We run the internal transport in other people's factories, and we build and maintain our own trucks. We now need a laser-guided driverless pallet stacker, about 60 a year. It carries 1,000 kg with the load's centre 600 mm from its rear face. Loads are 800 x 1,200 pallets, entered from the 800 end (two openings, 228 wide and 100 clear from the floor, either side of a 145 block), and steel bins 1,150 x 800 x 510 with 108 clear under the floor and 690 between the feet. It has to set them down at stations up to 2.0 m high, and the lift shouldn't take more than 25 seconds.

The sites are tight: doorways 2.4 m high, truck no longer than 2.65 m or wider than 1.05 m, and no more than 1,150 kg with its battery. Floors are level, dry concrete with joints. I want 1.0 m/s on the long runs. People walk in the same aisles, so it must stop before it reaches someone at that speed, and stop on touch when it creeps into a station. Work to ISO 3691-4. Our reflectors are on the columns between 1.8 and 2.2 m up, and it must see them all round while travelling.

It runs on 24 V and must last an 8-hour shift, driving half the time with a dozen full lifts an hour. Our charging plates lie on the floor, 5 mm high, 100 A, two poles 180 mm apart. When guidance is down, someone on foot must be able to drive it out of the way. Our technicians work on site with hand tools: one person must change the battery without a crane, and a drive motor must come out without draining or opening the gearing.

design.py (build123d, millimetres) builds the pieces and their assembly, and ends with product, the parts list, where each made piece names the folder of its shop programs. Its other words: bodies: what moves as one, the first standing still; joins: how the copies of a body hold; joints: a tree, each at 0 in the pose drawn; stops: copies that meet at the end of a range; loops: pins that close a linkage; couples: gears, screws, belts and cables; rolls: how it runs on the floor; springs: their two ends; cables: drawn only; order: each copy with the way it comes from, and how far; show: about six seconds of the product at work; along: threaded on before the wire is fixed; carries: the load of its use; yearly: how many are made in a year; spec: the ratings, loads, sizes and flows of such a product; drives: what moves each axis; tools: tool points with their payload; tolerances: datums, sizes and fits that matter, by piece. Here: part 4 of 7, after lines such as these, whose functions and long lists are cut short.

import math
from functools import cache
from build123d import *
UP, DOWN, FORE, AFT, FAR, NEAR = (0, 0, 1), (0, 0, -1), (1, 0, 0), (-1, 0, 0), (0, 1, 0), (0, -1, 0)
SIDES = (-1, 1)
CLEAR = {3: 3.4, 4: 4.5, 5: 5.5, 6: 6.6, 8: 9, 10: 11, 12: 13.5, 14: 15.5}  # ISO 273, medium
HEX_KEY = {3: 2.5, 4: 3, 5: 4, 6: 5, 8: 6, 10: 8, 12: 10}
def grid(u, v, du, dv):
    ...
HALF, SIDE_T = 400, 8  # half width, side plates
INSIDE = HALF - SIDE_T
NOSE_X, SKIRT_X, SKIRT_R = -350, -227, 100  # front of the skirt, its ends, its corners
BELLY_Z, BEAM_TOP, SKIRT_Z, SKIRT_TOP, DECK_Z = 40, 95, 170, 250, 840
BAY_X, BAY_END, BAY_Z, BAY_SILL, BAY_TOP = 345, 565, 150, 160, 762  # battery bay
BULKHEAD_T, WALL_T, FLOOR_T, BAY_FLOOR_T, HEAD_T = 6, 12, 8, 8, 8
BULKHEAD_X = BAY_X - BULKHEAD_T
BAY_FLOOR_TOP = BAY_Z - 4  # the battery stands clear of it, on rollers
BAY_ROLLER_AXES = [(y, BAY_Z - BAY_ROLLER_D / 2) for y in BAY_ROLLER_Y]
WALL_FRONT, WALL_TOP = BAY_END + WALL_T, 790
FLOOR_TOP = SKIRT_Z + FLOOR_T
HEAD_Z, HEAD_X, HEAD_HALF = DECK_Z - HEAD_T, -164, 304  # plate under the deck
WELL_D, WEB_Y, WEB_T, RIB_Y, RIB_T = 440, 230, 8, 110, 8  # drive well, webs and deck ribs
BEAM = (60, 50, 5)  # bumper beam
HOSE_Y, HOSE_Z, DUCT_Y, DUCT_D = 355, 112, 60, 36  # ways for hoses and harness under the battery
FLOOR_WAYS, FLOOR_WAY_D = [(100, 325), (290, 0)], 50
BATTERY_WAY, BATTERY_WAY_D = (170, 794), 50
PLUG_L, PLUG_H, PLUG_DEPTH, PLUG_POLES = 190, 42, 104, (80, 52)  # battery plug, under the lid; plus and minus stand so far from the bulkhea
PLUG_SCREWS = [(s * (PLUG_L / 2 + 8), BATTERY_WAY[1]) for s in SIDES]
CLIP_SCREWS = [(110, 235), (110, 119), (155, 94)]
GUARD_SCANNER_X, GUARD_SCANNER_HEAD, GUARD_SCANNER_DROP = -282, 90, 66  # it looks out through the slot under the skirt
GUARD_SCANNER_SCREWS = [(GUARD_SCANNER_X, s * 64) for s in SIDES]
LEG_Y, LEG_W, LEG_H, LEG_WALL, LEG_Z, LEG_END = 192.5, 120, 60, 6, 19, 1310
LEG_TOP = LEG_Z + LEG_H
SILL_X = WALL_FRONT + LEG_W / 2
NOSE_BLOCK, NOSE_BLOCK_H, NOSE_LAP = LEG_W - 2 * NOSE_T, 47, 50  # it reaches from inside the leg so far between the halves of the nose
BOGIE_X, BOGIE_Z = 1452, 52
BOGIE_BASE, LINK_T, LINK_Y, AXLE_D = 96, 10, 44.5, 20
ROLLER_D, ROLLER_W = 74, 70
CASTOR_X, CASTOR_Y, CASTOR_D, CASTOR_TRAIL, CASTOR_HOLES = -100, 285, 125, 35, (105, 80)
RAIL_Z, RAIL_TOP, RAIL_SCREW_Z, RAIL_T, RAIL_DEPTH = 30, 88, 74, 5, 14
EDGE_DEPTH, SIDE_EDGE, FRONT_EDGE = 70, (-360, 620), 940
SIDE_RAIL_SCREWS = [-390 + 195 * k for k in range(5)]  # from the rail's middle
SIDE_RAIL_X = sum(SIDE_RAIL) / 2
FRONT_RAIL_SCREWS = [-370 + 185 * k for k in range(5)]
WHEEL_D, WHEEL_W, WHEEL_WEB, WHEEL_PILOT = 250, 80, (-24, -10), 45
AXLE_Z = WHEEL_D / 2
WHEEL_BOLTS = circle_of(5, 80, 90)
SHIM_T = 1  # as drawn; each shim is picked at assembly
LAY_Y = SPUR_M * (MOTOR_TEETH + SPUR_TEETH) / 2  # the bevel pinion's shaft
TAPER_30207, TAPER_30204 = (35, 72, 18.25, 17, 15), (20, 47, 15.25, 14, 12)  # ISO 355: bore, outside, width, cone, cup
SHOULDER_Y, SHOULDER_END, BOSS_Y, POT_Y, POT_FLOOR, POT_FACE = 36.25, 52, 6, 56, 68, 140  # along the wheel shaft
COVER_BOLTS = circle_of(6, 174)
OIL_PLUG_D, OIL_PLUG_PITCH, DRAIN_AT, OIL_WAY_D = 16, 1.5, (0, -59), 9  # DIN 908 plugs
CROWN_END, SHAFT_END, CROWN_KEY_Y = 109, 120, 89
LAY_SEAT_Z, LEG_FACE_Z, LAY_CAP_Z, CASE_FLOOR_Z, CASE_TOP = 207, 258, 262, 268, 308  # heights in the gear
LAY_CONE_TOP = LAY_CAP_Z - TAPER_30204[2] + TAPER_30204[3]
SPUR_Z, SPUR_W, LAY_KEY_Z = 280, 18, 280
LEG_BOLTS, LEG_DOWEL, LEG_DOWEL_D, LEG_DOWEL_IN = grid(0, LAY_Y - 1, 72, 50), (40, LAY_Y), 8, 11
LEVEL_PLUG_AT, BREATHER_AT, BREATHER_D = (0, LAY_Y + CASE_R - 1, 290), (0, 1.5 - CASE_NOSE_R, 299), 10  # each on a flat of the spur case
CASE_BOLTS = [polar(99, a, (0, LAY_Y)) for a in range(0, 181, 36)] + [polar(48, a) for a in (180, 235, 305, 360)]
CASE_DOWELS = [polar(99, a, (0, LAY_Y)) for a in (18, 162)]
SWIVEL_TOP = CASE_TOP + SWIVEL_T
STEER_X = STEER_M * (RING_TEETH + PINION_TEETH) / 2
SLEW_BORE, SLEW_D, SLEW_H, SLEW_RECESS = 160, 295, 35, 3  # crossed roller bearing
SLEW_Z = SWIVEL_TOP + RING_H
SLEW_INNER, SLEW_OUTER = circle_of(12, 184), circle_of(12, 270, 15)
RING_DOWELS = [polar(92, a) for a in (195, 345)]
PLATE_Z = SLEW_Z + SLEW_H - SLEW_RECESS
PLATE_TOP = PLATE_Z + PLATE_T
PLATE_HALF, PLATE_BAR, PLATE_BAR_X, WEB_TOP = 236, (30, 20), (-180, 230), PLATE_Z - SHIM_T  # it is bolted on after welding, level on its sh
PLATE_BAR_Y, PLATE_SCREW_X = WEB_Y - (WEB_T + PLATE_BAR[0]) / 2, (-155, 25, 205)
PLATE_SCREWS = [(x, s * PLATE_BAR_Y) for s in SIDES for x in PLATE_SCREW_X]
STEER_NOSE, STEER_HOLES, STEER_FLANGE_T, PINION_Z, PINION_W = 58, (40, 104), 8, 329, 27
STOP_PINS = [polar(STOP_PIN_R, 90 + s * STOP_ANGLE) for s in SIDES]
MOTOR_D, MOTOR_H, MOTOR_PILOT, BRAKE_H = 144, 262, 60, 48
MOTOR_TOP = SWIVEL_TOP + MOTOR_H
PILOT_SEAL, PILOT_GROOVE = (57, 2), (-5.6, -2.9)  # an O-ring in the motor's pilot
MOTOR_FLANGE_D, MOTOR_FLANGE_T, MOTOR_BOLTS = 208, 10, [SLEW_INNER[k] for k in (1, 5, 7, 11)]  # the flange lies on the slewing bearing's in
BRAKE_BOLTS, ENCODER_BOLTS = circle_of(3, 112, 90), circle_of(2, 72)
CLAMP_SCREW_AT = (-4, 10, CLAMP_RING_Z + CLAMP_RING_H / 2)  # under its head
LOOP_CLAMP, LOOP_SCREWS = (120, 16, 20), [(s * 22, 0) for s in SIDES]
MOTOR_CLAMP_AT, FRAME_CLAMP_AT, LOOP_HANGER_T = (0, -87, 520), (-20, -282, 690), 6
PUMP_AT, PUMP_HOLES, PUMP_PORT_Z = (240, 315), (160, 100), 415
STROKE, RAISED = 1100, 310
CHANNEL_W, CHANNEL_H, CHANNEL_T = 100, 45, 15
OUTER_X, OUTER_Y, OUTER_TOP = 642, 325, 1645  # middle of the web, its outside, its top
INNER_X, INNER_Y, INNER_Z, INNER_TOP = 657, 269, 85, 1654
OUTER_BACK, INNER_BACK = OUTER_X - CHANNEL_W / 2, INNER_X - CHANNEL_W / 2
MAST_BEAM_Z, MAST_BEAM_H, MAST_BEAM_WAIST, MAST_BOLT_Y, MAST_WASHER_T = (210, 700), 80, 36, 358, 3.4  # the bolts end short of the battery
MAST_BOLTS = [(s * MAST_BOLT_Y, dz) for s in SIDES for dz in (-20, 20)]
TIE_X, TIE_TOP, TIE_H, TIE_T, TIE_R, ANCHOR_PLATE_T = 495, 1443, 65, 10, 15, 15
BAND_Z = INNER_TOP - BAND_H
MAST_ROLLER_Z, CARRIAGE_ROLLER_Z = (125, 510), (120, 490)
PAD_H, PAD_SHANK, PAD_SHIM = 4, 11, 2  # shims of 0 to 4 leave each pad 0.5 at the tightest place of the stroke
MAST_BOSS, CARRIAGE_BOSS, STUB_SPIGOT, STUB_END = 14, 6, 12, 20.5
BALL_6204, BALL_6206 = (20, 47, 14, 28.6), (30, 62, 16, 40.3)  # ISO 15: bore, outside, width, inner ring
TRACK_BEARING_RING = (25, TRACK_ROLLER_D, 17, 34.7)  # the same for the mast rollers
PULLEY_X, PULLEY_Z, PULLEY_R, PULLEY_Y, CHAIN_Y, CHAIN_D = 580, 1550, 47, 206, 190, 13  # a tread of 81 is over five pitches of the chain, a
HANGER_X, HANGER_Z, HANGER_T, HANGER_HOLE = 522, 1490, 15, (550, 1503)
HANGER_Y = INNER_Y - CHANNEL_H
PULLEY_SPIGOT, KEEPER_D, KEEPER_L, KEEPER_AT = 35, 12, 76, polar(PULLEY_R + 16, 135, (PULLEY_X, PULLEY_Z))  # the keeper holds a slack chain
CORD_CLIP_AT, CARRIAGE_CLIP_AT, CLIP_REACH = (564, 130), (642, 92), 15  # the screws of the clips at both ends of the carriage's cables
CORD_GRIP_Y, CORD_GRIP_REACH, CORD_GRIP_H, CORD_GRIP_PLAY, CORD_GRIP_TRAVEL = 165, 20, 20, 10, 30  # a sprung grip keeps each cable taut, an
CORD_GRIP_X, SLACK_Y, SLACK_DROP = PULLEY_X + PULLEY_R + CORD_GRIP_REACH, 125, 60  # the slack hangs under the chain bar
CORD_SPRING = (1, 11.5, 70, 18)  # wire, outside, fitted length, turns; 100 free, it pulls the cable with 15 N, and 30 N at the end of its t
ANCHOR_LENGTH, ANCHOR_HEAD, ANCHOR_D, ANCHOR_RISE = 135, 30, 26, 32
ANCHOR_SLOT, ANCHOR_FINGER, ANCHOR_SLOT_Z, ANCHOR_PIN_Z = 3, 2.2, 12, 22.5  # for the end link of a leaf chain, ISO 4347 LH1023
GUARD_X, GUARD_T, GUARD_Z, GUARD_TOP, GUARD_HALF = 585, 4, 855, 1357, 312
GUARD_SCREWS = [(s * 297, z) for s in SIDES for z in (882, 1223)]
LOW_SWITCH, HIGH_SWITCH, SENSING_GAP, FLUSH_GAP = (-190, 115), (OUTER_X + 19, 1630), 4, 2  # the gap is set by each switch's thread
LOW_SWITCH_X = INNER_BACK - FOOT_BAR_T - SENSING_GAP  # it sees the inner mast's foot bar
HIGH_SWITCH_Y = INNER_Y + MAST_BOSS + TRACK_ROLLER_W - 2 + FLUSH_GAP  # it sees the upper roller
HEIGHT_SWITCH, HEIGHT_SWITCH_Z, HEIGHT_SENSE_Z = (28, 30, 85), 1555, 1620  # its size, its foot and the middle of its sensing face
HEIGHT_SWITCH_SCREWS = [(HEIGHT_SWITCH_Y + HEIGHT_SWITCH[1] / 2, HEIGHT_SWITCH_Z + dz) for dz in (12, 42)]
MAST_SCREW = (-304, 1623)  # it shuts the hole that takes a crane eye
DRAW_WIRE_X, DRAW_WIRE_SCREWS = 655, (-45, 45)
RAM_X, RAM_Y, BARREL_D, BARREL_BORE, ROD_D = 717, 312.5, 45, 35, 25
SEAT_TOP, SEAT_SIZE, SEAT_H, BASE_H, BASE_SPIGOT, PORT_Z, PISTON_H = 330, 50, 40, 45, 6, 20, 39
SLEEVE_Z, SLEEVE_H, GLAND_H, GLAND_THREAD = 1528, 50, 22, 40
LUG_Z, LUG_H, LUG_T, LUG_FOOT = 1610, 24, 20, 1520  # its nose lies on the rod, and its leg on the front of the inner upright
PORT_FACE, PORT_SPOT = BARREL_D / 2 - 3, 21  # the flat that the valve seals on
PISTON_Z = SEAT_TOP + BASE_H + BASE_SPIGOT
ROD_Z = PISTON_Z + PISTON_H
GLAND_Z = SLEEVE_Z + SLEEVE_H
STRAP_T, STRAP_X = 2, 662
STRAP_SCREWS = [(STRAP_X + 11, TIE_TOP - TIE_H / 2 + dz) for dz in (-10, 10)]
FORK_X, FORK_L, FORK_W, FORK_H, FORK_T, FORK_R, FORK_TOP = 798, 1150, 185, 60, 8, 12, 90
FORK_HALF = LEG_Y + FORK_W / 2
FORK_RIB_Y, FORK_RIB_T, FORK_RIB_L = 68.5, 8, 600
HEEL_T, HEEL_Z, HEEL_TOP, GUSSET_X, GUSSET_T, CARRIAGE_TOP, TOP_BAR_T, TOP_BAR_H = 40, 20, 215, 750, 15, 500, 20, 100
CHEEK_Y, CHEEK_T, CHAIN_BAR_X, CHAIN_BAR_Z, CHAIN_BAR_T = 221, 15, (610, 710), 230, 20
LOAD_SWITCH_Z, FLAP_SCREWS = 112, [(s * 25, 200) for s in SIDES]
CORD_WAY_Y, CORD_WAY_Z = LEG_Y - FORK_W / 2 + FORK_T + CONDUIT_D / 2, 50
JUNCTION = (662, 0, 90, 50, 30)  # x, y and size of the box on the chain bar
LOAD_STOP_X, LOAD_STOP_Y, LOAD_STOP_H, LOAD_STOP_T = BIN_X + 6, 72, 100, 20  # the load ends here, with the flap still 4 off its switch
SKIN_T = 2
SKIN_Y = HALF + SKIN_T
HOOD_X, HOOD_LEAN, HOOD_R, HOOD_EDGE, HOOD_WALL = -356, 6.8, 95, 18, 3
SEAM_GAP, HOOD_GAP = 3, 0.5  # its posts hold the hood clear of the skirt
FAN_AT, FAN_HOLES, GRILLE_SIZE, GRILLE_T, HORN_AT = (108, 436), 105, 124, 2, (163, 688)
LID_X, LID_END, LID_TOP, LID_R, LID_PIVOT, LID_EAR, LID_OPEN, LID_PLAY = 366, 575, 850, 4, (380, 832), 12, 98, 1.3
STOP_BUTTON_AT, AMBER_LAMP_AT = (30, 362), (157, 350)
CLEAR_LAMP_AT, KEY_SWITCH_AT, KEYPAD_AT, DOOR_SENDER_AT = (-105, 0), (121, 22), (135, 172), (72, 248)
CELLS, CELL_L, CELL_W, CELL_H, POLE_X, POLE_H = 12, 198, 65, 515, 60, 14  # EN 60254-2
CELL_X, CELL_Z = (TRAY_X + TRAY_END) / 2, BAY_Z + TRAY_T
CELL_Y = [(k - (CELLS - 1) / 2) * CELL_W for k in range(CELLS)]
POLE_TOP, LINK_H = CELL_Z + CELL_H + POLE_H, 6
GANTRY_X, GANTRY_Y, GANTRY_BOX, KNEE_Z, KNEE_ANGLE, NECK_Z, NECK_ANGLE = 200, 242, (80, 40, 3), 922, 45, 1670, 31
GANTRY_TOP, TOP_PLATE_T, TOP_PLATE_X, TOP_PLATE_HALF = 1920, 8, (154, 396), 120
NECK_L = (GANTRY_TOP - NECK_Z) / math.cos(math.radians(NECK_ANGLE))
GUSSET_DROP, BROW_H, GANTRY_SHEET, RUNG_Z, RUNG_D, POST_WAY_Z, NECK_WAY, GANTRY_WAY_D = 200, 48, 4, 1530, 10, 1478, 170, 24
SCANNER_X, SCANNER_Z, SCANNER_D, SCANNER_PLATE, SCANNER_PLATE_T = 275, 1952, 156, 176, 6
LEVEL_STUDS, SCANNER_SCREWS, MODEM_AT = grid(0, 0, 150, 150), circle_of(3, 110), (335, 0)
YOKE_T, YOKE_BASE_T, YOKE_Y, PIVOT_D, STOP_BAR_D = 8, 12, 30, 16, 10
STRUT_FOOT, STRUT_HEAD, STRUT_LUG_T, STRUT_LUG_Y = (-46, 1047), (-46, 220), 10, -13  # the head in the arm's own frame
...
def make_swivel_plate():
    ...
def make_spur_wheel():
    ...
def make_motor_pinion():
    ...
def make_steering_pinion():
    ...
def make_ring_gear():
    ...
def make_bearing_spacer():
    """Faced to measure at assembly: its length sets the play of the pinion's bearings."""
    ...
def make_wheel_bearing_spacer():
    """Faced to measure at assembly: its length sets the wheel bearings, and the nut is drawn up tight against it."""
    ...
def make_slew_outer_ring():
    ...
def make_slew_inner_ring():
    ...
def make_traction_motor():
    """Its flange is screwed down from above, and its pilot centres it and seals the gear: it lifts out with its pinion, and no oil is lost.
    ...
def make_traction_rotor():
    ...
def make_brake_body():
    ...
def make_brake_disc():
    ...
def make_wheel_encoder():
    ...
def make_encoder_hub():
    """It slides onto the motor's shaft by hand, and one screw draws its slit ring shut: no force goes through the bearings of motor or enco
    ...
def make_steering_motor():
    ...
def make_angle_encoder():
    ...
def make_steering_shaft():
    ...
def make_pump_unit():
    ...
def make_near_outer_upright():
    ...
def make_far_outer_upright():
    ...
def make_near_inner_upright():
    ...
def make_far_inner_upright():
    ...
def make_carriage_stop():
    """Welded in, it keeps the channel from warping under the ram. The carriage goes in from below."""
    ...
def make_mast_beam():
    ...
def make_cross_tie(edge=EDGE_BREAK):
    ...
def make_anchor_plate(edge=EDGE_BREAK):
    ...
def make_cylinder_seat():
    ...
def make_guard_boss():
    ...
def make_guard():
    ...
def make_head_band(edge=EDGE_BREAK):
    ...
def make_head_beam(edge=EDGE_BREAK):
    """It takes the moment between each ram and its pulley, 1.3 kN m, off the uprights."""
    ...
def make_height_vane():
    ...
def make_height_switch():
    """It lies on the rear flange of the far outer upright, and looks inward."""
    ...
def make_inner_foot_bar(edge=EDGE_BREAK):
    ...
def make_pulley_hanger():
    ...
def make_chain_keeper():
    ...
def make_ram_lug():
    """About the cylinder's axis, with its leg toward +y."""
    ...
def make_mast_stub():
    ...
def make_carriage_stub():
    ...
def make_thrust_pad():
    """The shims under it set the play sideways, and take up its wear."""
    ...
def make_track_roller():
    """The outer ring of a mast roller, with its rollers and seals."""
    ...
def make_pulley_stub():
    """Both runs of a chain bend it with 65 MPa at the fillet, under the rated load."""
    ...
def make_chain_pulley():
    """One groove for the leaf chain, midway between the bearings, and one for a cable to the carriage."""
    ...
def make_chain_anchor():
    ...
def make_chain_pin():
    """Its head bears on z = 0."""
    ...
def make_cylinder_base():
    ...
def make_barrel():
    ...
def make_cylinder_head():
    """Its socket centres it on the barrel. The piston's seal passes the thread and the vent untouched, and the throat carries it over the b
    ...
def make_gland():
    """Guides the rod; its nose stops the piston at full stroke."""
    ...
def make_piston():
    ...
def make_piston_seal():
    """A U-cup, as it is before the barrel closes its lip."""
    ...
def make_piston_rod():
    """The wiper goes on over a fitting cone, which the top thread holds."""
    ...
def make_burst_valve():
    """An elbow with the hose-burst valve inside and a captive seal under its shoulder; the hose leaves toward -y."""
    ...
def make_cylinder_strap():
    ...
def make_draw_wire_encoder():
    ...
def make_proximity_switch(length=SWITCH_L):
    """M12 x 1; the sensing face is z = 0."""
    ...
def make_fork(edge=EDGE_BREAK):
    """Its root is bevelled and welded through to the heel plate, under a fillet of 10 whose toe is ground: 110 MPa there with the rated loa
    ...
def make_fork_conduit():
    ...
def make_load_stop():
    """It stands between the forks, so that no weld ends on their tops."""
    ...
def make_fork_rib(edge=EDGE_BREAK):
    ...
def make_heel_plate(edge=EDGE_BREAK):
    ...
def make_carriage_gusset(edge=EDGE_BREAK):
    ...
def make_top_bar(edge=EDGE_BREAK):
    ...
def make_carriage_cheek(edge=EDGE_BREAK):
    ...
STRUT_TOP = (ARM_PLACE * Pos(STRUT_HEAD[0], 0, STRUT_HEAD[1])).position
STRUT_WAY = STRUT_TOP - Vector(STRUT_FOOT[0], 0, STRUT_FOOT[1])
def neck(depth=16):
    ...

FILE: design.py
@cache
def make_stop_button():
    with BuildPart() as button:
        revolve(half_section((0, 0), (14.5, 0), (14.5, 11), (10, 11), (10, 14), (20, 14), (20, 44, 5), (0, 44)), Axis.Z)
        neck()
        block(-7.5, 7.5, -7.5, 7.5, -47, -16)  # two break contacts
    return button.part


def lens(length, width, height):
    extrude(oblong(plan(0), -length / 2, length / 2, -width / 2, width / 2, 10), 6)
    extrude(oblong(plan(6), 2 - length / 2, length / 2 - 2, 2 - width / 2, width / 2 - 2, 12), height - 6, taper=4)


@cache
def make_amber_lamp():
    with BuildPart() as lamp:
        lens(86, 56, 46)
        fillet(lamp.edges().group_by(Axis.Z)[-1], 8)
        neck()
    return lamp.part


def make_clear_lamp():
    with BuildPart() as lamp:
        lens(76, 66, 50)
        fillet(lamp.edges().group_by(Axis.Z)[-1], 5)
        neck()
    return lamp.part


def make_key_switch():
    with BuildPart() as switch:
        revolve(half_section((0, 0), (14.5, 0), (14.5, 10), (11, 10), (11, 22, -1), (0, 22)), Axis.Z)
        extrude(oblong(side_view(1.5), -11, 11, 21, 48, 8), 3)
        neck(40)
    return switch.part


def make_keypad():
    with BuildPart() as keypad:
        extrude(outline(end_view(-55), (-40, 0), (40, 0), (40, 22, 3), (-40, 12, 3)), 110)
        with Locations(Pos(0, 0, 17) * Rot(7, 0, 0)):
            with GridLocations(14, 18, 7, 2):
                Box(10, 12, 4)
        neck()
    return keypad.part


def make_door_sender():
    with BuildPart() as sender:
        extrude(oblong(plan(0), -20, 20, -16, 16, 4), 42)
        fillet(sender.edges().group_by(Axis.Z)[-1], 3)
        neck()
    return sender.part


def make_horn():
    with BuildPart() as horn:
        revolve(half_section((0, 0), (31, 0), (31, 5, 3), (12, 5), (10, 3), (0, 3)), Axis.Z)
        neck(30)
    return horn.part


def make_radio_modem():
    with BuildPart() as modem:
        extrude(oblong(plan(0), -40, 40, -45, 45, 5), 40)
        boss(9, [(25, 0, 40)], UP, 30)  # aerial
        neck(14)
    return modem.part


def make_electrical_panel():
    with BuildPart() as panel:
        extrude(oblong(end_view(0), *E_PANEL, 6), E_PANEL_T)
        drill(CLEAR[6], on_x(0, E_PANEL_SCREWS), FORE, E_PANEL_T)
        drill(4, on_x(0, UNIT_SCREWS + [(BOARD_AT[0] + u, BOARD_AT[1] + v) for u, v in BOARD_HOLES]), FORE, E_PANEL_T)
    return panel.part


def stud_places(w, h, studs, sockets):
    return [((k + 0.5 - studs / 2) * w / studs, h / 4 * bool(sockets)) for k in range(studs)]


def socket_places(w, h, studs, sockets):
    columns, rows = sockets or (0, 0)
    return [((k + 0.5 - columns / 2) * w / columns, ((rows - 1) / 2 - row) * SOCKET_ROW - h / 4 * bool(studs)) for row in range(rows) for k in range(columns)]


@cache
def make_unit(w, h, d, studs=0, sockets=None):
    """A bought electrical unit: a case on two feet, with power studs and keyed sockets on its face."""
    with BuildPart() as unit:
        extrude(oblong(plan(0), -w / 2, w / 2, -h / 2, h / 2, 4), d)
        extrude(oblong(plan(0), -10, 10, -h / 2 - 13, h / 2 + 13, 4), UNIT_FOOT)
        drill(CLEAR[4], [(0, s * (h / 2 + 7), 0) for s in SIDES], UP, UNIT_FOOT)
        if studs:
            boss(8, on_z(d, stud_places(w, h, studs, sockets)), UP, 12)
        if sockets:
            with Locations(*on_z(d, socket_places(w, h, studs, sockets))):
                block(-12, 12, -7, 7, 0, 8)
                block(-3, 3, 7, 9, 0, 8)
    return unit.part


def make_panel_unit(unit):
    return make_unit(*unit[2:], POWER_STUDS.get(unit, 0), SOCKETS.get(unit))


def make_battery_plug():
    """DIN 43589: the socket on its bracket, and the battery's plug in it. The cables leave at both ends."""
    half = PLUG_L / 2
    with BuildPart() as plug:
        extrude(oblong(plan(0), -half - 16, half + 16, -PLUG_H / 2, PLUG_H / 2, 4), UNIT_FOOT)
        extrude(oblong(end_view(-half), -PLUG_H / 2, PLUG_H / 2, UNIT_FOOT - 3, PLUG_DEPTH, 3), PLUG_L)
        extrude(oblong(side_view(6), 10 - half, -5, PLUG_DEPTH - 12, PLUG_DEPTH + 36, 10), 12)  # the plug's handle
        extrude(oblong(side_view(6), 18 - half, -13, PLUG_DEPTH, PLUG_DEPTH + 28, 4), 12, mode=Mode.SUBTRACT)
        drill(CLEAR[6], [(y, 0, 0) for y, z in PLUG_SCREWS], UP, UNIT_FOOT)
    return plug.part


def make_interface_board():
    with BuildPart() as board:
        with BuildSketch():
            RectangleRounded(*BOARD_SIZE, BOARD_CORNER)
            with Locations(*BOARD_HOLES):
                Circle(2.15, mode=Mode.SUBTRACT)
        extrude(amount=BOARD_T)
    return board.part


@cache
def make_board_post():
    with BuildPart() as post:
        hexagon(7, 0, BOARD_POST)
        boss(4, [(0, 0, 0)], DOWN, 5.5)
        drill(4, [(0, 0, BOARD_POST)], DOWN, 8)
    return post.part


# ---- Standard parts. Screws and nuts go on with medium-strength thread lock, but for those on poles and in plastics.

def screw(d, length, head_corners, socket_top=None):
    with BuildPart() as part:
        revolve(half_section((0, -length), (d / 2, -length, -0.1 * d), *head_corners), Axis.Z)
        if socket_top is not None:
            hexagon(HEX_KEY[d] * (1 if socket_top >= d else 0.8), socket_top, -0.4 * d, Mode.SUBTRACT)
    return part.part


@cache
def make_cap_screw(d, length):
    """ISO 4762"""
    r = {4: 7, 5: 8.5, 6: 10, 8: 13, 10: 16, 12: 18}[d] / 2
    return screw(d, length, [(d / 2, 0), (r, 0), (r, d, -0.1 * d), (0, d)], d)


@cache
def make_button_screw(d, length):
    """ISO 7380"""
    r = {3: 5.7, 4: 7.6, 5: 9.5, 6: 10.5, 8: 14}[d] / 2
    return screw(d, length, [(d / 2, 0), (r, 0), (r, 0.15 * d), (0.75 * r, 0.42 * d), (0.5 * r, 0.55 * d), (0, 0.55 * d)], 0.55 * d)


@cache
def make_countersunk_screw(d, length):
    """ISO 10642"""
    return screw(d, length, [(d / 2, -0.62 * d), (1.12 * d, 0), (0, 0)], 0)


@cache
def make_hex_bolt(d, length):
    """ISO 4017"""
    with BuildPart() as bolt:
        boss(d, [(0, 0, 0)], DOWN, length)
        hexagon({8: 13, 10: 16}[d], 0, {8: 5.3, 10: 6.4}[d])
    return bolt.part


@cache
def make_shoulder_screw(d, shoulder, grip, length):
    """The shoulder stands on z = 0."""
    with BuildPart() as part:
        revolve(half_section((0, -length), (d / 2, -length, -0.5), (d / 2, 0), (shoulder / 2, 0), (shoulder / 2, grip), (shoulder / 2 + 2.5, grip), (shoulder / 2 + 2.5, grip + 3, -0.5), (0, grip + 3)), Axis.Z)
        hexagon(3, grip + 3, -2.5, Mode.SUBTRACT)
    return part.part


NUT = {4: (7, 3.2), 5: (8, 4.7), 8: (13, 6.8), 12: (18, 10.8), 14: (21, 12.8)}  # ISO 4032: across flats, height


@cache
def make_nut(d, thin=False):
    height = d / 2 if thin else NUT[d][1]
    with BuildPart() as nut:
        hexagon(NUT[d][0], 0, height)
        drill(d, [(0, 0, 0)], UP, height)
    return nut.part


@cache
def make_slotted_nut(d, outside, height):
    """DIN 981"""
    with BuildPart() as nut:
        revolve(ring_section(d, outside, 0, height, 0.4), Axis.Z)
        with PolarLocations(outside / 2, 4):
            Box(4, 4, 2 * height + 1, mode=Mode.SUBTRACT)
    return nut.part


@cache
def make_ring(bore, outside, height, edge=0):
    """Washers, shims, seals, wipers and pins."""
    with BuildPart() as ring:
        revolve(ring_section(bore, outside, 0, height, edge), Axis.Z)
    return ring.part


def make_o_ring(bore, cord):
    with BuildPart() as ring:
        Torus((bore + cord) / 2, cord / 2)
    return ring.part


def circlip(groove, thickness, width):
    """As it lies in its groove; a negative width lies inside it."""
    r, gap = groove / 2, 0.08 * groove
    lugs = [(s * (gap + abs(width) * 0.7), -math.sqrt((r + 0.75 * width) ** 2 - (gap + abs(width) * 0.7) ** 2), 0) for s in SIDES]
    with BuildPart() as clip:
        revolve(ring_section(*sorted((groove, groove + 2 * width)), 0, thickness), Axis.Z)
        boss(1.3 * abs(width), lugs, UP, thickness)
        block(-gap, gap, -groove, 0, 0, thickness, Mode.SUBTRACT)
        drill(0.6 * abs(width), lugs, UP, thickness)  # for the pliers
    return clip.part


@cache
def make_shaft_circlip(groove, thickness, width):
    """DIN 471"""
    return circlip(groove, thickness, width)


@cache
def make_bore_circlip(groove, thickness, width):
    """DIN 472"""
    return circlip(groove, thickness, -width)


@cache
def make_stud(d, length):
    with BuildPart() as stud:
        boss(d, [(0, 0, 0)], DOWN, length)
    return stud.part


@cache
def make_key(width, height, length):
    """DIN 6885 A; its underside is x = 0."""
    with BuildPart() as key:
        extrude(oblong(end_view(0), -width / 2, width / 2, -length / 2, length / 2, width / 2), height)
    return key.part


@cache
def make_inner_ring(bore, outside, width, shoulder, edge=0):
    return make_ring(bore, shoulder, width, edge)


@cache
def make_outer_ring(bore, outside, width, shoulder):
    with BuildPart() as ring:
        revolve(half_section((shoulder / 2 + 0.05, 0.3), (outside / 2 - 3.5, 0.3), (outside / 2 - 3.5, 0), (outside / 2, 0), (outside / 2, width), (outside / 2 - 3.5, width),
                             (outside / 2 - 3.5, width - 0.3), (shoulder / 2 + 0.05, width - 0.3)), Axis.Z)
    return ring.part


@cache
def make_taper_cup(bore, outside, width, cone, cup):
    """Its back lies on z = 0."""
    with BuildPart() as ring:
        revolve(half_section((0.4 * outside, 0), (outside / 2, 0, -1), (outside / 2, cup), (0.4 * outside + cup / 4, cup)), Axis.Z)
    return ring.part


@cache
def make_taper_cone(bore, outside, width, cone, cup):
    """Inner ring, rollers and cage; its back lies on z = width."""
    front, race = width - cone, lambda z: 0.4 * outside + z / 4 - 0.03
    with BuildPart() as ring:
        revolve(half_section((bore / 2, front), (0.68 * bore, front), (0.68 * bore, front + 1), (race(front + 1), front + 1), (race(cup), cup), (0.75 * bore, width - 1), (0.75 * bore, width), (bore / 2, width, -1)), Axis.Z)
    return ring.part


# ---- Where the copies stand

LIFTED, CARRIED = Pos(0, 0, RAISED), Pos(0, 0, 2 * RAISED)
ON_AXLE = at((0, 0, AXLE_Z), FAR)
HOME = Location()


def outward(s):
    return (0, s, 0)


def lift(z):
    return Pos(0, 0, z)


def flipped(z):
    return Pos(0, 0, z) * Rot(180, 0, 0)


def facing(s):
    """Turns a near-side piece round for the far side."""
    return Rot(0, 0, 90 + 90 * s)


BOGIES = [Pos(BOGIE_X, s * LEG_Y, 0) for s in SIDES]
LOAD_ROLLERS = [bogie * at((k * BOGIE_BASE / 2, 0, ROLLER_D / 2), FAR) for bogie in BOGIES for k in SIDES]

LOAD_BEARINGS = [roller * lift(z) for roller in LOAD_ROLLERS for z in (-ROLLER_W / 2, ROLLER_W / 2 - BALL_6204[2])]
CASTORS = [Pos(CASTOR_X, s * CASTOR_Y, SKIRT_Z) for s in SIDES]
CASTOR_WHEELS = [castor * at((CASTOR_TRAIL, 0, CASTOR_D / 2 - SKIRT_Z), FAR) for castor in CASTORS]
SIDE_RAILS = [Pos(SIDE_RAIL_X, s * HALF, 0) * facing(-s) for s in SIDES]
FRONT_RAIL_AT = Pos(NOSE_X, 0, 0) * Rot(0, 0, 90)
WHEEL_BEARINGS = [ON_AXLE * flipped(SHOULDER_Y), ON_AXLE * lift(SHOULDER_END)]
LAY_AXIS = Pos(0, LAY_Y, 0)
LAY_BEARINGS = [LAY_AXIS * lift(LAY_SEAT_Z), LAY_AXIS * flipped(LAY_CAP_Z)]
STEER_UNITS = [Pos(STEER_X, 0, 0), Rot(0, 0, 180) * Pos(STEER_X, 0, 0)]
MAST_ROLLERS = [LIFTED * at((OUTER_X, s * (INNER_Y + MAST_BOSS), z), outward(s)) for s in SIDES for z in MAST_ROLLER_Z]
CARRIAGE_ROLLERS = [CARRIED * at((INNER_X, s * (CHEEK_Y + CARRIAGE_BOSS), z), outward(s)) for s in SIDES for z in CARRIAGE_ROLLER_Z]
TRACK_ROLLERS = MAST_ROLLERS + CARRIAGE_ROLLERS
PULLEYS = [LIFTED * at((PULLEY_X, s * PULLEY_Y, PULLEY_Z), outward(-s)) for s in SIDES]
PULLEY_BEARINGS = [pulley * lift(z) for pulley in PULLEYS for z in (0, BALL_6206[2])]
ANCHOR_SEATS = [(Pos(PULLEY_X - PULLEY_R, s * CHAIN_Y, TIE_TOP), ANCHOR_PLATE_T) for s in SIDES]
ANCHOR_SEATS += [(CARRIED * Pos(PULLEY_X + PULLEY_R, s * CHAIN_Y, CHAIN_BAR_Z + CHAIN_BAR_T), CHAIN_BAR_T) for s in SIDES]
CHAIN_PINS = [seat * at((0, ANCHOR_D / 2, ANCHOR_RISE + ANCHOR_PIN_Z), FAR) for seat, t in ANCHOR_SEATS]
MAST_BOLT_SEATS = [at((OUTER_BACK, y, z + dz), FORE) for z in MAST_BEAM_Z for y, dz in MAST_BOLTS]
RAMS = [Pos(RAM_X, s * RAM_Y, 0) * facing(-s) for s in SIDES]
TOP_STOPS = [LIFTED * Pos(INNER_X, s * (INNER_Y - CHANNEL_T), INNER_TOP) * facing(s) for s in SIDES]
CORD_CLIPS = [Pos(CORD_CLIP_AT[0], s * CORD_CLIP_AT[1], TIE_TOP) * Rot(0, 0, 90) for s in SIDES]
CORD_CLIPS += [CARRIED * Pos(CARRIAGE_CLIP_AT[0], s * CARRIAGE_CLIP_AT[1], CHAIN_BAR_Z + CHAIN_BAR_T) * Rot(0, 0, 90) for s in SIDES]
CORD_GRIP_GUIDE_L = CORD_GRIP_PLAY + CHAIN_BAR_T + CORD_SPRING[2]
CORD_GRIPS = [CARRIED * Pos(CORD_GRIP_X, s * CORD_GRIP_Y, CHAIN_BAR_Z + CHAIN_BAR_T + CORD_GRIP_PLAY) for s in SIDES]
JUNCTION_PLACE, JUNCTION_SOCKETS = CARRIED * Pos(*JUNCTION[:2], CHAIN_BAR_Z + CHAIN_BAR_T) * Rot(0, 0, 90), (3, 2)
LOOP_CLAMPS = [at(MOTOR_CLAMP_AT, NEAR), at(FRAME_CLAMP_AT, FAR, 180)]
BAY_ROLLERS = [at(((BAY_X + BAY_END) / 2, y, z), FORE) for y, z in BAY_ROLLER_AXES]
COLLECTOR_AT = Pos(CELL_X, 0, BAY_FLOOR_TOP - BAY_FLOOR_T)
LID_PIVOTS = [at((LID_PIVOT[0], s * HALF, LID_PIVOT[1]), outward(s)) for s in SIDES]
FORKS = [CARRIED * Pos(FORK_X, s * LEG_Y, FORK_TOP) for s in SIDES]
NECKS = [Pos(GANTRY_X, s * GANTRY_Y, NECK_Z) * facing(s) * Rot(-NECK_ANGLE, 0, 0) for s in SIDES]
GUSSET_IN = GANTRY_BOX[1] / 2 - 2 * GANTRY_BOX[2]
GUSSETS = [Pos(GANTRY_X, s * GANTRY_Y, NECK_Z) * Rot(s * NECK_ANGLE, 0, 0) * Pos(GANTRY_BOX[0] / 2, s * (GUSSET_IN - GANTRY_SHEET / 2), NECK_L - GUSSET_IN * math.tan(math.radians(NECK_ANGLE))) for s in SIDES]
STUDS = [Pos(SCANNER_X + x, y, 0) for x, y in LEVEL_STUDS]
SCANNER_AT = Pos(SCANNER_X, 0, SCANNER_Z)
DECK_TOP = DECK_Z + SKIN_T
STOP_BUTTONS = [Pos(STOP_BUTTON_AT[0], s * STOP_BUTTON_AT[1], DECK_TOP) for s in SIDES]
AMBER_LAMPS = [Pos(AMBER_LAMP_AT[0], s * AMBER_LAMP_AT[1], DECK_TOP) for s in SIDES]
DECK_DEVICES = [Pos(*p, DECK_TOP) for p in (CLEAR_LAMP_AT, KEY_SWITCH_AT, KEYPAD_AT, DOOR_SENDER_AT)]
HORN_PLACE, FAN_PLACE = (at((x, -SKIN_Y, z), NEAR) for x, z in (HORN_AT, FAN_AT))
MODEM_PLACE = at((*MODEM_AT, GANTRY_TOP), DOWN)
CELL_LINKS = [Pos(CELL_X + (-1) ** k * POLE_X, y + CELL_W / 2, POLE_TOP) for k, y in enumerate(CELL_Y[:-1])]
END_POLES = [Pos(CELL_X - POLE_X, y, POLE_TOP) for y in (CELL_Y[0], CELL_Y[-1])]
POLES = [Pos(CELL_X + k * POLE_X, y, POLE_TOP) for y in CELL_Y for k in SIDES]
STRUT_AT = Plane((STRUT_FOOT[0], 0, STRUT_FOOT[1]), x_dir=Vector(FAR).cross(STRUT_WAY), z_dir=STRUT_WAY).location
STRUT_PINS = [at((x, STRUT_LUG_Y + STRUT_LUG_T / 2, z), FAR) for x, z in (STRUT_FOOT, (STRUT_TOP.X, STRUT_TOP.Z))]
BOARD_PLACE = at((E_PANEL_X - BOARD_POST, *BOARD_AT), AFT)


def on_panel(unit):
    return at((E_PANEL_X if unit in UNITS else BULKHEAD_X, unit[0], unit[1]), AFT)


def places(points, way=UP):
    return [at(p, way) for p in points]


if __name__ == "__main__":
    assembly = Compound(children=[
        *[Pos(BAY_X, s * LEG_Y, LEG_Z + LEG_H / 2) * make_leg() for s in SIDES],  # Leg
        *[Pos(0, s * LEG_Y, BOGIE_Z) * Rot(turn, 0, 0) * make_leg_nose() for s in SIDES for turn in (0, 180)],  # Leg nose
        *[Pos(LEG_END + NOSE_LAP - NOSE_BLOCK / 2, s * LEG_Y, LEG_Z + (LEG_H - NOSE_BLOCK_H) / 2) * make_nose_block() for s in SIDES],  # Nose block
        Pos(SILL_X, 0, LEG_Z + LEG_H / 2) * make_middle_sill(),  # Middle sill-1
        *[Pos(SILL_X, s * (INSIDE + LEG_Y + LEG_W / 2) / 2, LEG_Z + LEG_H / 2) * make_side_sill() for s in SIDES],  # Side sill
        Pos(BULKHEAD_X, 0, 0) * make_bulkhead(),  # Bulkhead-1
        Pos(BAY_END, 0, 0) * make_mast_wall(),  # Mast wall-1
        lift(BAY_FLOOR_TOP - BAY_FLOOR_T) * make_battery_floor(),  # Battery floor-1
        lift(SKIRT_Z) * make_floor_plate(),  # Floor plate-1
        *[Pos(0, s * (HALF - SIDE_T / 2), 0) * make_side_plate() for s in SIDES],  # Side plate
        lift(SKIRT_Z) * make_skirt(),  # Skirt-1
        Pos(NOSE_X + BEAM[0] / 2, 0, BEAM_TOP - BEAM[1] / 2) * make_bumper_beam(),  # Bumper beam-1
        *[Pos(0, s * WEB_Y, 0) * make_drive_web() for s in SIDES],  # Drive web
        *[Pos(0, s * PLATE_BAR_Y, WEB_TOP - PLATE_BAR[1] / 2) * make_drive_seat() for s in SIDES],  # Drive seat
        *[Pos(*p, WEB_TOP) * make_ring(13, 30, SHIM_T) for p in PLATE_SCREWS],  # Drive plate shim
        lift(PLATE_Z) * make_drive_plate(),  # Drive plate-1
        *[Pos(*p, PLATE_TOP) * make_cap_screw(12, 35) for p in PLATE_SCREWS],  # Drive plate screw
        *[Pos(*p, PLATE_Z) * make_steering_stop() for p in STOP_PINS],  # Steering stop
        *[Pos(*p, PLATE_TOP) * make_countersunk_screw(12, 35) for p in STOP_PINS],  # Steering stop screw
        lift(HEAD_Z) * make_head_plate(),  # Head plate-1
        *[Pos(0, s * RIB_Y, HEAD_Z) * make_deck_rib() for s in SIDES],  # Deck rib
        Pos(FRAME_CLAMP_AT) * make_cable_hanger(),  # Cable hanger-1
        *[hood_screw(s, HOOD_GAP - HOOD_WALL) * make_hood_post() for s in SIDES],  # Hood post

        *[at((x, s * INSIDE, z), outward(-s), 180) * make_cable_clip() for s in SIDES for x, z in CLIP_SCREWS],  # Cable clip
        *[at((x, s * HALF, z), outward(s)) * make_button_screw(5, 16) for s in SIDES for x, z in CLIP_SCREWS],  # Clip screw
        *[place * make_grommet(DUCT_D, BULKHEAD_T) for place in places(on_x(BULKHEAD_X, under_bay_ways()), FORE)],  # Bulkhead grommet
        at((BULKHEAD_X, *BATTERY_WAY), FORE) * make_grommet(BATTERY_WAY_D, BULKHEAD_T),  # Battery cable grommet-1
        *[at((BAY_END, s * HOSE_Y, HOSE_Z), FORE) * make_grommet(DUCT_D, WALL_T) for s in SIDES],  # Mast wall grommet
        *[Pos(*p, SKIRT_Z) * make_grommet(FLOOR_WAY_D, FLOOR_T) for p in FLOOR_WAYS],  # Floor grommet
        *[place * make_cable_clamp() for place in LOOP_CLAMPS],  # Cable clamp
        *[place * Pos(*p, LOOP_CLAMP[2]) * make_cap_screw(5, 30) for place in LOOP_CLAMPS for p in LOOP_SCREWS],  # Cable clamp screw
        *[place * make_cord_clip() for place in CORD_CLIPS],  # Cord clip
        *[place * lift(14) * make_cap_screw(5, 25) for place in CORD_CLIPS],  # Cord clip screw
        *[place * make_cord_grip() for place in CORD_GRIPS],  # Cord grip
        *[place * flipped(0) * make_shoulder_screw(6, 8, CORD_GRIP_GUIDE_L, 11) for place in CORD_GRIPS],  # Cord grip guide
        *[place * lift(-CORD_GRIP_GUIDE_L) * make_cord_spring() for place in CORD_GRIPS],  # Cord spring

        *[bogie * Pos(0, k * LINK_Y, 0) * make_bogie_link() for bogie in BOGIES for k in SIDES],  # Bogie link
        *[bogie * at((0, 0, BOGIE_Z), FAR) * make_bogie_pivot() for bogie in BOGIES],  # Bogie pivot
        *[place * make_roller_axle() for place in LOAD_ROLLERS],  # Roller axle
        *[place * make_load_roller() for place in LOAD_ROLLERS],  # Load roller
        *[place * end(k * ROLLER_W / 2) * make_roller_spacer() for place in LOAD_ROLLERS for k, end in ((-1, flipped), (1, lift))],  # Roller spacer
        *[place * make_inner_ring(*BALL_6204) for place in LOAD_BEARINGS],  # Load bearing inner ring
        *[place * make_outer_ring(*BALL_6204) for place in LOAD_BEARINGS],  # Load bearing outer ring
        *[place * Pos(0, -17.5, k * LINK_Y) * Rot(-90, 0, 0) * make_ring(3, 5, 35) for place in LOAD_ROLLERS for k in SIDES],  # Axle pin
        *[bogie * Pos(0, k * LINK_Y, BOGIE_Z - 17.5) * make_ring(3, 5, 35) for bogie in BOGIES for k in SIDES],  # Pivot pin
        *[place * make_castor_plate() for place in CASTORS],  # Castor plate
        *[place * make_castor_fork() for place in CASTORS],  # Castor fork
        *[place * make_castor_wheel() for place in CASTOR_WHEELS],  # Castor wheel
        *[place * make_button_screw(8, 16) for place in places(on_z(SKIRT_Z - 6, castor_screws()), DOWN)],  # Castor screw

        *[place * make_side_rail() for place in SIDE_RAILS],  # Side rail
        FRONT_RAIL_AT * make_front_rail(),  # Front rail-1
        *[Pos(sum(SIDE_EDGE) / 2, s * HALF, 0) * facing(-s) * make_side_edge() for s in SIDES],  # Side switching edge
        FRONT_RAIL_AT * make_front_edge(),  # Front switching edge-1
        *[rail * at((x, RAIL_T, RAIL_SCREW_Z), FAR) * make_button_screw(5, 12) for rail in SIDE_RAILS for x in SIDE_RAIL_SCREWS],  # Side rail screw
        *[FRONT_RAIL_AT * at((x, RAIL_T, RAIL_SCREW_Z), FAR) * make_button_screw(5, 12) for x in FRONT_RAIL_SCREWS],  # Front rail screw
        Pos(GUARD_SCANNER_X, 0, FLOOR_TOP) * make_safety_scanner(),  # Safety scanner-1
        *[Pos(*p, FLOOR_TOP + UNIT_FOOT) * make_cap_screw(6, 12) for p in GUARD_SCANNER_SCREWS],  # Safety scanner screw

        ON_AXLE * make_gear_leg(),  # Gear leg-1
        *[place * make_taper_cup(*TAPER_30207) for place in WHEEL_BEARINGS],  # Wheel bearing cup
        *[place * make_taper_cone(*TAPER_30207) for place in WHEEL_BEARINGS],  # Wheel bearing cone
        ON_AXLE * lift(SHOULDER_Y - TAPER_30207[2] + TAPER_30207[3]) * make_wheel_bearing_spacer(),  # Wheel bearing spacer-1
        ON_AXLE * lift(BOSS_Y + 1) * make_ring(50, 72, 8),  # Wheel shaft seal-1
        ON_AXLE * make_wheel_shaft(),  # Wheel shaft-1
        *[ON_AXLE * facing(s) * Pos(TAPER_30207[0] / 2 - 5, 0, CROWN_KEY_Y - 1) * make_key(10, 8, 32) for s in SIDES],  # Crown key
        ON_AXLE * lift(SHOULDER_END + TAPER_30207[2]) * make_ring(35.1, 45, SHIM_T),  # Crown shim-1
        ON_AXLE * make_crown_wheel(),  # Crown wheel-1
        ON_AXLE * lift(CROWN_END) * make_slotted_nut(30, 45, 7),  # Wheel shaft nut-1
        ON_AXLE * lift(POT_FACE) * make_gear_cover(),  # Gear cover-1
        ON_AXLE * lift(POT_FACE - 4.5) * make_o_ring(154.6, 3),  # Cover seal-1
        ON_AXLE * Pos(*DRAIN_AT, POT_FACE + 8) * make_oil_plug(),  # Oil plug-1
        at(LEVEL_PLUG_AT, FAR) * make_oil_plug(),  # Oil plug-2
        at(BREATHER_AT, NEAR) * make_breather(),  # Breather-1
        *[ON_AXLE * Pos(*p, POT_FACE + 8) * make_cap_screw(6, 20) for p in COVER_BOLTS],  # Gear cover screw
        ON_AXLE * make_wheel_centre(),  # Drive wheel centre-1
        ON_AXLE * make_drive_tyre(),  # Drive tyre-1
        *[ON_AXLE * at((*p, WHEEL_WEB[0]), DOWN) * make_hex_bolt(10, 25) for p in WHEEL_BOLTS],  # Wheel bolt
        LAY_AXIS * make_bevel_pinion(),  # Bevel pinion-1
        *[place * lift(-SHIM_T) * make_ring(37, 46.9, SHIM_T) for place in LAY_BEARINGS],  # Pinion shim
        *[place * make_taper_cup(*TAPER_30204) for place in LAY_BEARINGS],  # Pinion bearing cup
        *[place * make_taper_cone(*TAPER_30204) for place in LAY_BEARINGS],  # Pinion bearing cone
        LAY_AXIS * lift(LAY_SEAT_Z + TAPER_30204[2]) * make_bearing_spacer(),  # Bearing spacer-1
        Pos(*LEG_DOWEL, LEG_FACE_Z - LEG_DOWEL_IN) * make_ring(0, LEG_DOWEL_D, 20),  # Leg dowel-1
        HOME * make_spur_case(),  # Spur case-1
        *[place * make_cap_screw(10, 25) for place in places(on_z(CASE_FLOOR_Z, LEG_BOLTS))],  # Gear leg screw
        LAY_AXIS * lift(LAY_CONE_TOP) * make_roller_spacer(),  # Hub spacer-1
        LAY_AXIS * Pos(6.5, 0, LAY_KEY_Z) * make_key(6, 6, 28),  # Spur key-1
        LAY_AXIS * lift(SPUR_Z) * make_spur_wheel(),  # Spur wheel-1
        LAY_AXIS * lift(SPUR_Z + SPUR_W) * make_slotted_nut(17, 28, 5),  # Pinion nut-1
        *[Pos(*p, CASE_TOP - 10) * make_ring(0, 6, 20) for p in CASE_DOWELS],  # Case dowel
        lift(CASE_TOP) * make_swivel_plate(),  # Swivel plate-1
        *[place * make_cap_screw(8, 60) for place in places(on_z(LEG_FACE_Z, CASE_BOLTS), DOWN)],  # Case screw
        lift(SWIVEL_TOP) * make_traction_motor(),  # Traction motor-1
        lift(SWIVEL_TOP + sum(PILOT_GROOVE) / 2) * make_o_ring(*PILOT_SEAL),  # Motor seal-1
        lift(SWIVEL_TOP) * make_traction_rotor(),  # Traction rotor-1
        *[Pos(*p, SLEW_Z + SLEW_H + MOTOR_FLANGE_T) * make_cap_screw(10, 90) for p in MOTOR_BOLTS],  # Motor screw
        Pos(4, 0, SPUR_Z + 9) * make_key(5, 5, 16),  # Motor key-1
        lift(SPUR_Z - 2) * make_motor_pinion(),  # Motor pinion-1
        lift(SPUR_Z - 3) * make_shaft_circlip(13.4, 1, 2.1),  # Motor circlip-1
        Pos(6.5, 0, MOTOR_TOP + 13) * make_key(6, 6, 20),  # Brake key-1
        lift(MOTOR_TOP) * make_brake_body(),  # Brake body-1
        lift(MOTOR_TOP) * make_brake_disc(),  # Brake disc-1
        *[place * make_cap_screw(6, 60) for place in places(on_z(MOTOR_TOP + BRAKE_H, BRAKE_BOLTS))],  # Brake screw
        lift(MOTOR_TOP + BRAKE_H) * make_wheel_encoder(),  # Wheel encoder-1
        lift(MOTOR_TOP + BRAKE_H) * make_encoder_hub(),  # Wheel encoder hub-1
        lift(MOTOR_TOP + BRAKE_H) * at(CLAMP_SCREW_AT, AFT) * make_cap_screw(4, 12),  # Encoder clamp screw-1
        *[place * make_cap_screw(4, 10) for place in places(on_z(MOTOR_TOP + BRAKE_H + 3, ENCODER_BOLTS))],  # Wheel encoder screw
        *[Pos(*p, SWIVEL_TOP - 10) * make_ring(0, 6, 20) for p in RING_DOWELS],  # Ring dowel
        lift(SWIVEL_TOP) * make_ring_gear(),  # Ring gear-1
        lift(SLEW_Z) * make_slew_inner_ring(),  # Slewing bearing inner ring-1
        lift(SLEW_Z) * make_slew_outer_ring(),  # Slewing bearing outer ring-1
        *[Pos(*p, SLEW_Z + SLEW_H - 11) * make_cap_screw(10, 70) for p in SLEW_INNER if p not in MOTOR_BOLTS],  # Inner ring screw
        *[place * make_cap_screw(10, 30) for place in places(on_z(PLATE_TOP, SLEW_OUTER))],  # Outer ring screw
        STEER_UNITS[0] * lift(PLATE_TOP) * make_steering_motor(),  # Steering motor-1
        STEER_UNITS[0] * lift(PLATE_TOP) * make_steering_shaft(),  # Steering motor shaft-1
        STEER_UNITS[1] * lift(PLATE_TOP) * make_angle_encoder(),  # Steering encoder-1
        STEER_UNITS[1] * lift(PLATE_TOP) * make_steering_shaft(),  # Steering encoder shaft-1
        *[place * Pos(6.5, 0, PINION_Z + PINION_W / 2) * make_key(6, 6, 20) for place in STEER_UNITS],  # Steering key
        *[place * lift(PINION_Z) * make_steering_pinion() for place in STEER_UNITS],  # Steering pinion
        *[place * lift(PINION_Z - 1.2) * make_shaft_circlip(19, 1.2, 2.6) for place in STEER_UNITS],  # Steering circlip
        *[place * make_cap_screw(6, 20) for place in places(on_z(PLATE_TOP + STEER_FLANGE_T, steer_screws()))],  # Steering screw
        Pos(*PUMP_AT, FLOOR_TOP) * make_pump_unit(),  # Hydraulic unit-1
        *[place * make_cap_screw(8, 16) for place in places(on_z(FLOOR_TOP + 5, grid(*PUMP_AT, *PUMP_HOLES)))],  # Hydraulic unit screw

        Pos(OUTER_X, -OUTER_Y, 0) * make_near_outer_upright(),  # Near outer upright-1
        Pos(OUTER_X, OUTER_Y, 0) * facing(1) * make_far_outer_upright(),  # Far outer upright-1
        *[Pos(WALL_FRONT, 0, z) * make_mast_beam() for z in MAST_BEAM_Z],  # Mast beam
        lift(TIE_TOP) * make_cross_tie(),  # Cross tie-1
        lift(TIE_TOP) * make_anchor_plate(),  # Anchor plate-1
        *[ram * lift(SEAT_TOP) * make_cylinder_seat() for ram in RAMS],  # Cylinder seat
        *[place * make_guard_boss() for place in places(on_x(GUARD_X, GUARD_SCREWS), FORE)],  # Guard boss
        *[place * make_ring(13, 25.4, MAST_WASHER_T) for place in MAST_BOLT_SEATS],  # Mast washer
        *[place * lift(MAST_WASHER_T) * make_cap_screw(12, 30) for place in MAST_BOLT_SEATS],  # Mast bolt
        Pos(GUARD_X, 0, 0) * make_guard(),  # Guard-1
        *[place * make_button_screw(6, 12) for place in places(on_x(GUARD_X - GUARD_T - 1.6, GUARD_SCREWS), AFT)],  # Guard screw
        *[place * make_ring(6.4, 12, 1.6) for place in places(on_x(GUARD_X - GUARD_T, GUARD_SCREWS), AFT)],  # Guard washer
        LIFTED * Pos(INNER_X, -INNER_Y, 0) * make_near_inner_upright(),  # Near inner upright-1
        LIFTED * Pos(INNER_X, INNER_Y, 0) * facing(1) * make_far_inner_upright(),  # Far inner upright-1
        LIFTED * lift(BAND_Z) * make_head_band(),  # Head band-1
        LIFTED * lift(BAND_Z) * make_head_beam(),  # Head beam-1
        LIFTED * Pos(0, INNER_Y, 0) * make_height_vane(),  # Height vane-1
        LIFTED * Pos(INNER_BACK, 0, INNER_Z) * make_inner_foot_bar(),  # Inner foot bar-1
        *[LIFTED * Pos(0, s * (HANGER_Y + HANGER_T / 2), 0) * make_pulley_hanger() for s in SIDES],  # Pulley hanger
        *[LIFTED * at((KEEPER_AT[0], s * (HANGER_Y + HANGER_T - 2), KEEPER_AT[1]), outward(-s)) * make_chain_keeper() for s in SIDES],  # Chain keeper
        *[place * make_carriage_stop() for place in TOP_STOPS],  # Carriage stop
        *[LIFTED * Pos(RAM_X, s * RAM_Y, 0) * facing(s) * make_ram_lug() for s in SIDES],  # Ram lug
        *[place * make_mast_stub() for place in MAST_ROLLERS],  # Mast stub
        *[place * make_carriage_stub() for place in CARRIAGE_ROLLERS],  # Carriage stub
        *[place * make_track_roller() for place in TRACK_ROLLERS],  # Track roller
        *[place * make_inner_ring(*TRACK_BEARING_RING) for place in TRACK_ROLLERS],  # Track bearing inner ring
        *[place * lift(TRACK_BEARING_RING[2]) * make_shaft_circlip(23.9, 1.2, 3) for place in TRACK_ROLLERS],  # Stub circlip
        *[place * lift(STUB_END) * make_ring(13, 19, PAD_SHIM) for place in TRACK_ROLLERS],  # Pad shim
        *[place * lift(STUB_END + PAD_SHIM) * make_thrust_pad() for place in TRACK_ROLLERS],  # Thrust pad
        *[place * make_pulley_stub() for place in PULLEYS],  # Pulley stub
        *[place * make_chain_pulley() for place in PULLEYS],  # Chain pulley
        *[place * make_inner_ring(*BALL_6206, 1) for place in PULLEY_BEARINGS],  # Pulley bearing inner ring
        *[place * make_outer_ring(*BALL_6206) for place in PULLEY_BEARINGS],  # Pulley bearing outer ring
        *[place * lift(2 * BALL_6206[2]) * make_bore_circlip(65, 2, 5.5) for place in PULLEYS],  # Pulley circlip
        *[place * lift(2 * BALL_6206[2]) * make_shaft_circlip(28.6, 1.5, 3.5) for place in PULLEYS],  # Pulley stub circlip
        *[seat * lift(ANCHOR_RISE) * make_chain_anchor() for seat, t in ANCHOR_SEATS],  # Chain anchor
        *[seat * make_nut(14) for seat, t in ANCHOR_SEATS],  # Anchor lock nut
        *[seat * flipped(-t) * make_nut(14) for seat, t in ANCHOR_SEATS],  # Anchor nut
        *[place * make_chain_pin() for place in CHAIN_PINS],  # Chain pin
        *[place * lift(-ANCHOR_D - 0.85) * make_shaft_circlip(5.7, 0.7, 1.3) for place in CHAIN_PINS],  # Chain pin circlip
        *[ram * lift(SEAT_TOP) * make_cylinder_base() for ram in RAMS],  # Cylinder base
        *[ram * flipped(SEAT_TOP - SEAT_H) * make_nut(12) for ram in RAMS],  # Cylinder nut
        *[ram * lift(SEAT_TOP + BASE_H) * make_barrel() for ram in RAMS],  # Barrel
        *[ram * lift(SLEEVE_Z) * make_cylinder_head() for ram in RAMS],  # Cylinder head
        *[ram * lift(GLAND_Z) * make_gland() for ram in RAMS],  # Gland

        *[ram * lift(GLAND_Z + GLAND_H - 5) * make_ring(ROD_D, 33, 5) for ram in RAMS],  # Wiper
        *[LIFTED * ram * lift(PISTON_Z) * make_piston() for ram in RAMS],  # Piston
        *[LIFTED * ram * lift(PISTON_Z + 5) * make_piston_seal() for ram in RAMS],  # Piston seal
        *[LIFTED * ram * lift(PISTON_Z + 3.05) * make_shaft_circlip(23.9, 1.2, 3) for ram in RAMS],  # Piston circlip
        *[LIFTED * ram * lift(ROD_Z) * make_piston_rod() for ram in RAMS],  # Piston rod
        *[LIFTED * ram * lift(LUG_Z + LUG_H) * make_cap_screw(10, 40) for ram in RAMS],  # Rod screw
        *[ram * at((0, PORT_FACE, SEAT_TOP + PORT_Z), FAR) * make_burst_valve() for ram in RAMS],  # Hose-burst valve
        *[Pos(RAM_X, s * RAM_Y, TIE_TOP - TIE_H / 2) * Rot(90 - 90 * s, 0, 0) * make_cylinder_strap() for s in SIDES],  # Cylinder strap
        *[at((x, s * (OUTER_Y + TIE_T + STRAP_T), z), outward(s)) * make_cap_screw(6, 10) for s in SIDES for x, z in STRAP_SCREWS],  # Strap screw
        Pos(DRAW_WIRE_X, 0, LEG_TOP) * make_draw_wire_encoder(),  # Draw-wire encoder-1
        *[Pos(DRAW_WIRE_X, y, LEG_TOP + 4) * make_button_screw(5, 12) for y in DRAW_WIRE_SCREWS],  # Draw-wire screw
        at((LOW_SWITCH_X, *LOW_SWITCH), AFT) * make_proximity_switch(),  # Bottom limit switch-1
        at((HIGH_SWITCH[0], HIGH_SWITCH_Y, HIGH_SWITCH[1]), FAR) * make_proximity_switch(),  # Top limit switch-1
        Pos(OUTER_BACK, 0, 0) * make_height_switch(),  # Height switch-1
        *[place * make_cap_screw(4, 35) for place in places(on_x(OUTER_BACK - HEIGHT_SWITCH[0], HEIGHT_SWITCH_SCREWS), AFT)],  # Height switch screw
        at((OUTER_BACK, *MAST_SCREW), AFT) * make_hex_bolt(8, 12),  # Mast screw-1
        at((BAY_END, *LOW_SWITCH), AFT) * make_nut(12, True),  # Switch nut-1
        at((HIGH_SWITCH[0], OUTER_Y, HIGH_SWITCH[1]), FAR) * make_nut(12, True),  # Switch nut-2
        CARRIED * at((FORK_X, 0, LOAD_SWITCH_Z), FORE) * make_nut(12, True),  # Switch nut-3
        at((TILLER_SWITCH_AT[0], YOKE_Y + YOKE_T / 2, TILLER_SWITCH_AT[1]), FAR) * make_nut(12, True),  # Switch nut-4

        CARRIED * Pos(FORK_X, 0, 0) * make_heel_plate(),  # Heel plate-1
        *[place * make_fork() for place in FORKS],  # Fork
        *[place * Pos(0, k * FORK_RIB_Y, -FORK_T) * make_fork_rib() for place in FORKS for k in SIDES],  # Fork rib
        *[CARRIED * at((FORK_X, s * CORD_WAY_Y, CORD_WAY_Z), FORE) * make_fork_conduit() for s in SIDES],  # Fork conduit
        *[CARRIED * Pos(0, s * LOAD_STOP_Y, FORK_TOP) * make_load_stop() for s in SIDES],  # Load stop
        *[CARRIED * Pos(0, s * (FORK_HALF + GUSSET_T / 2), 0) * make_carriage_gusset() for s in SIDES],  # Carriage gusset
        CARRIED * Pos(GUSSET_X, 0, CARRIAGE_TOP) * make_top_bar(),  # Top bar-1
        *[CARRIED * Pos(0, s * (CHEEK_Y - CHEEK_T / 2), 0) * make_carriage_cheek() for s in SIDES],  # Carriage cheek
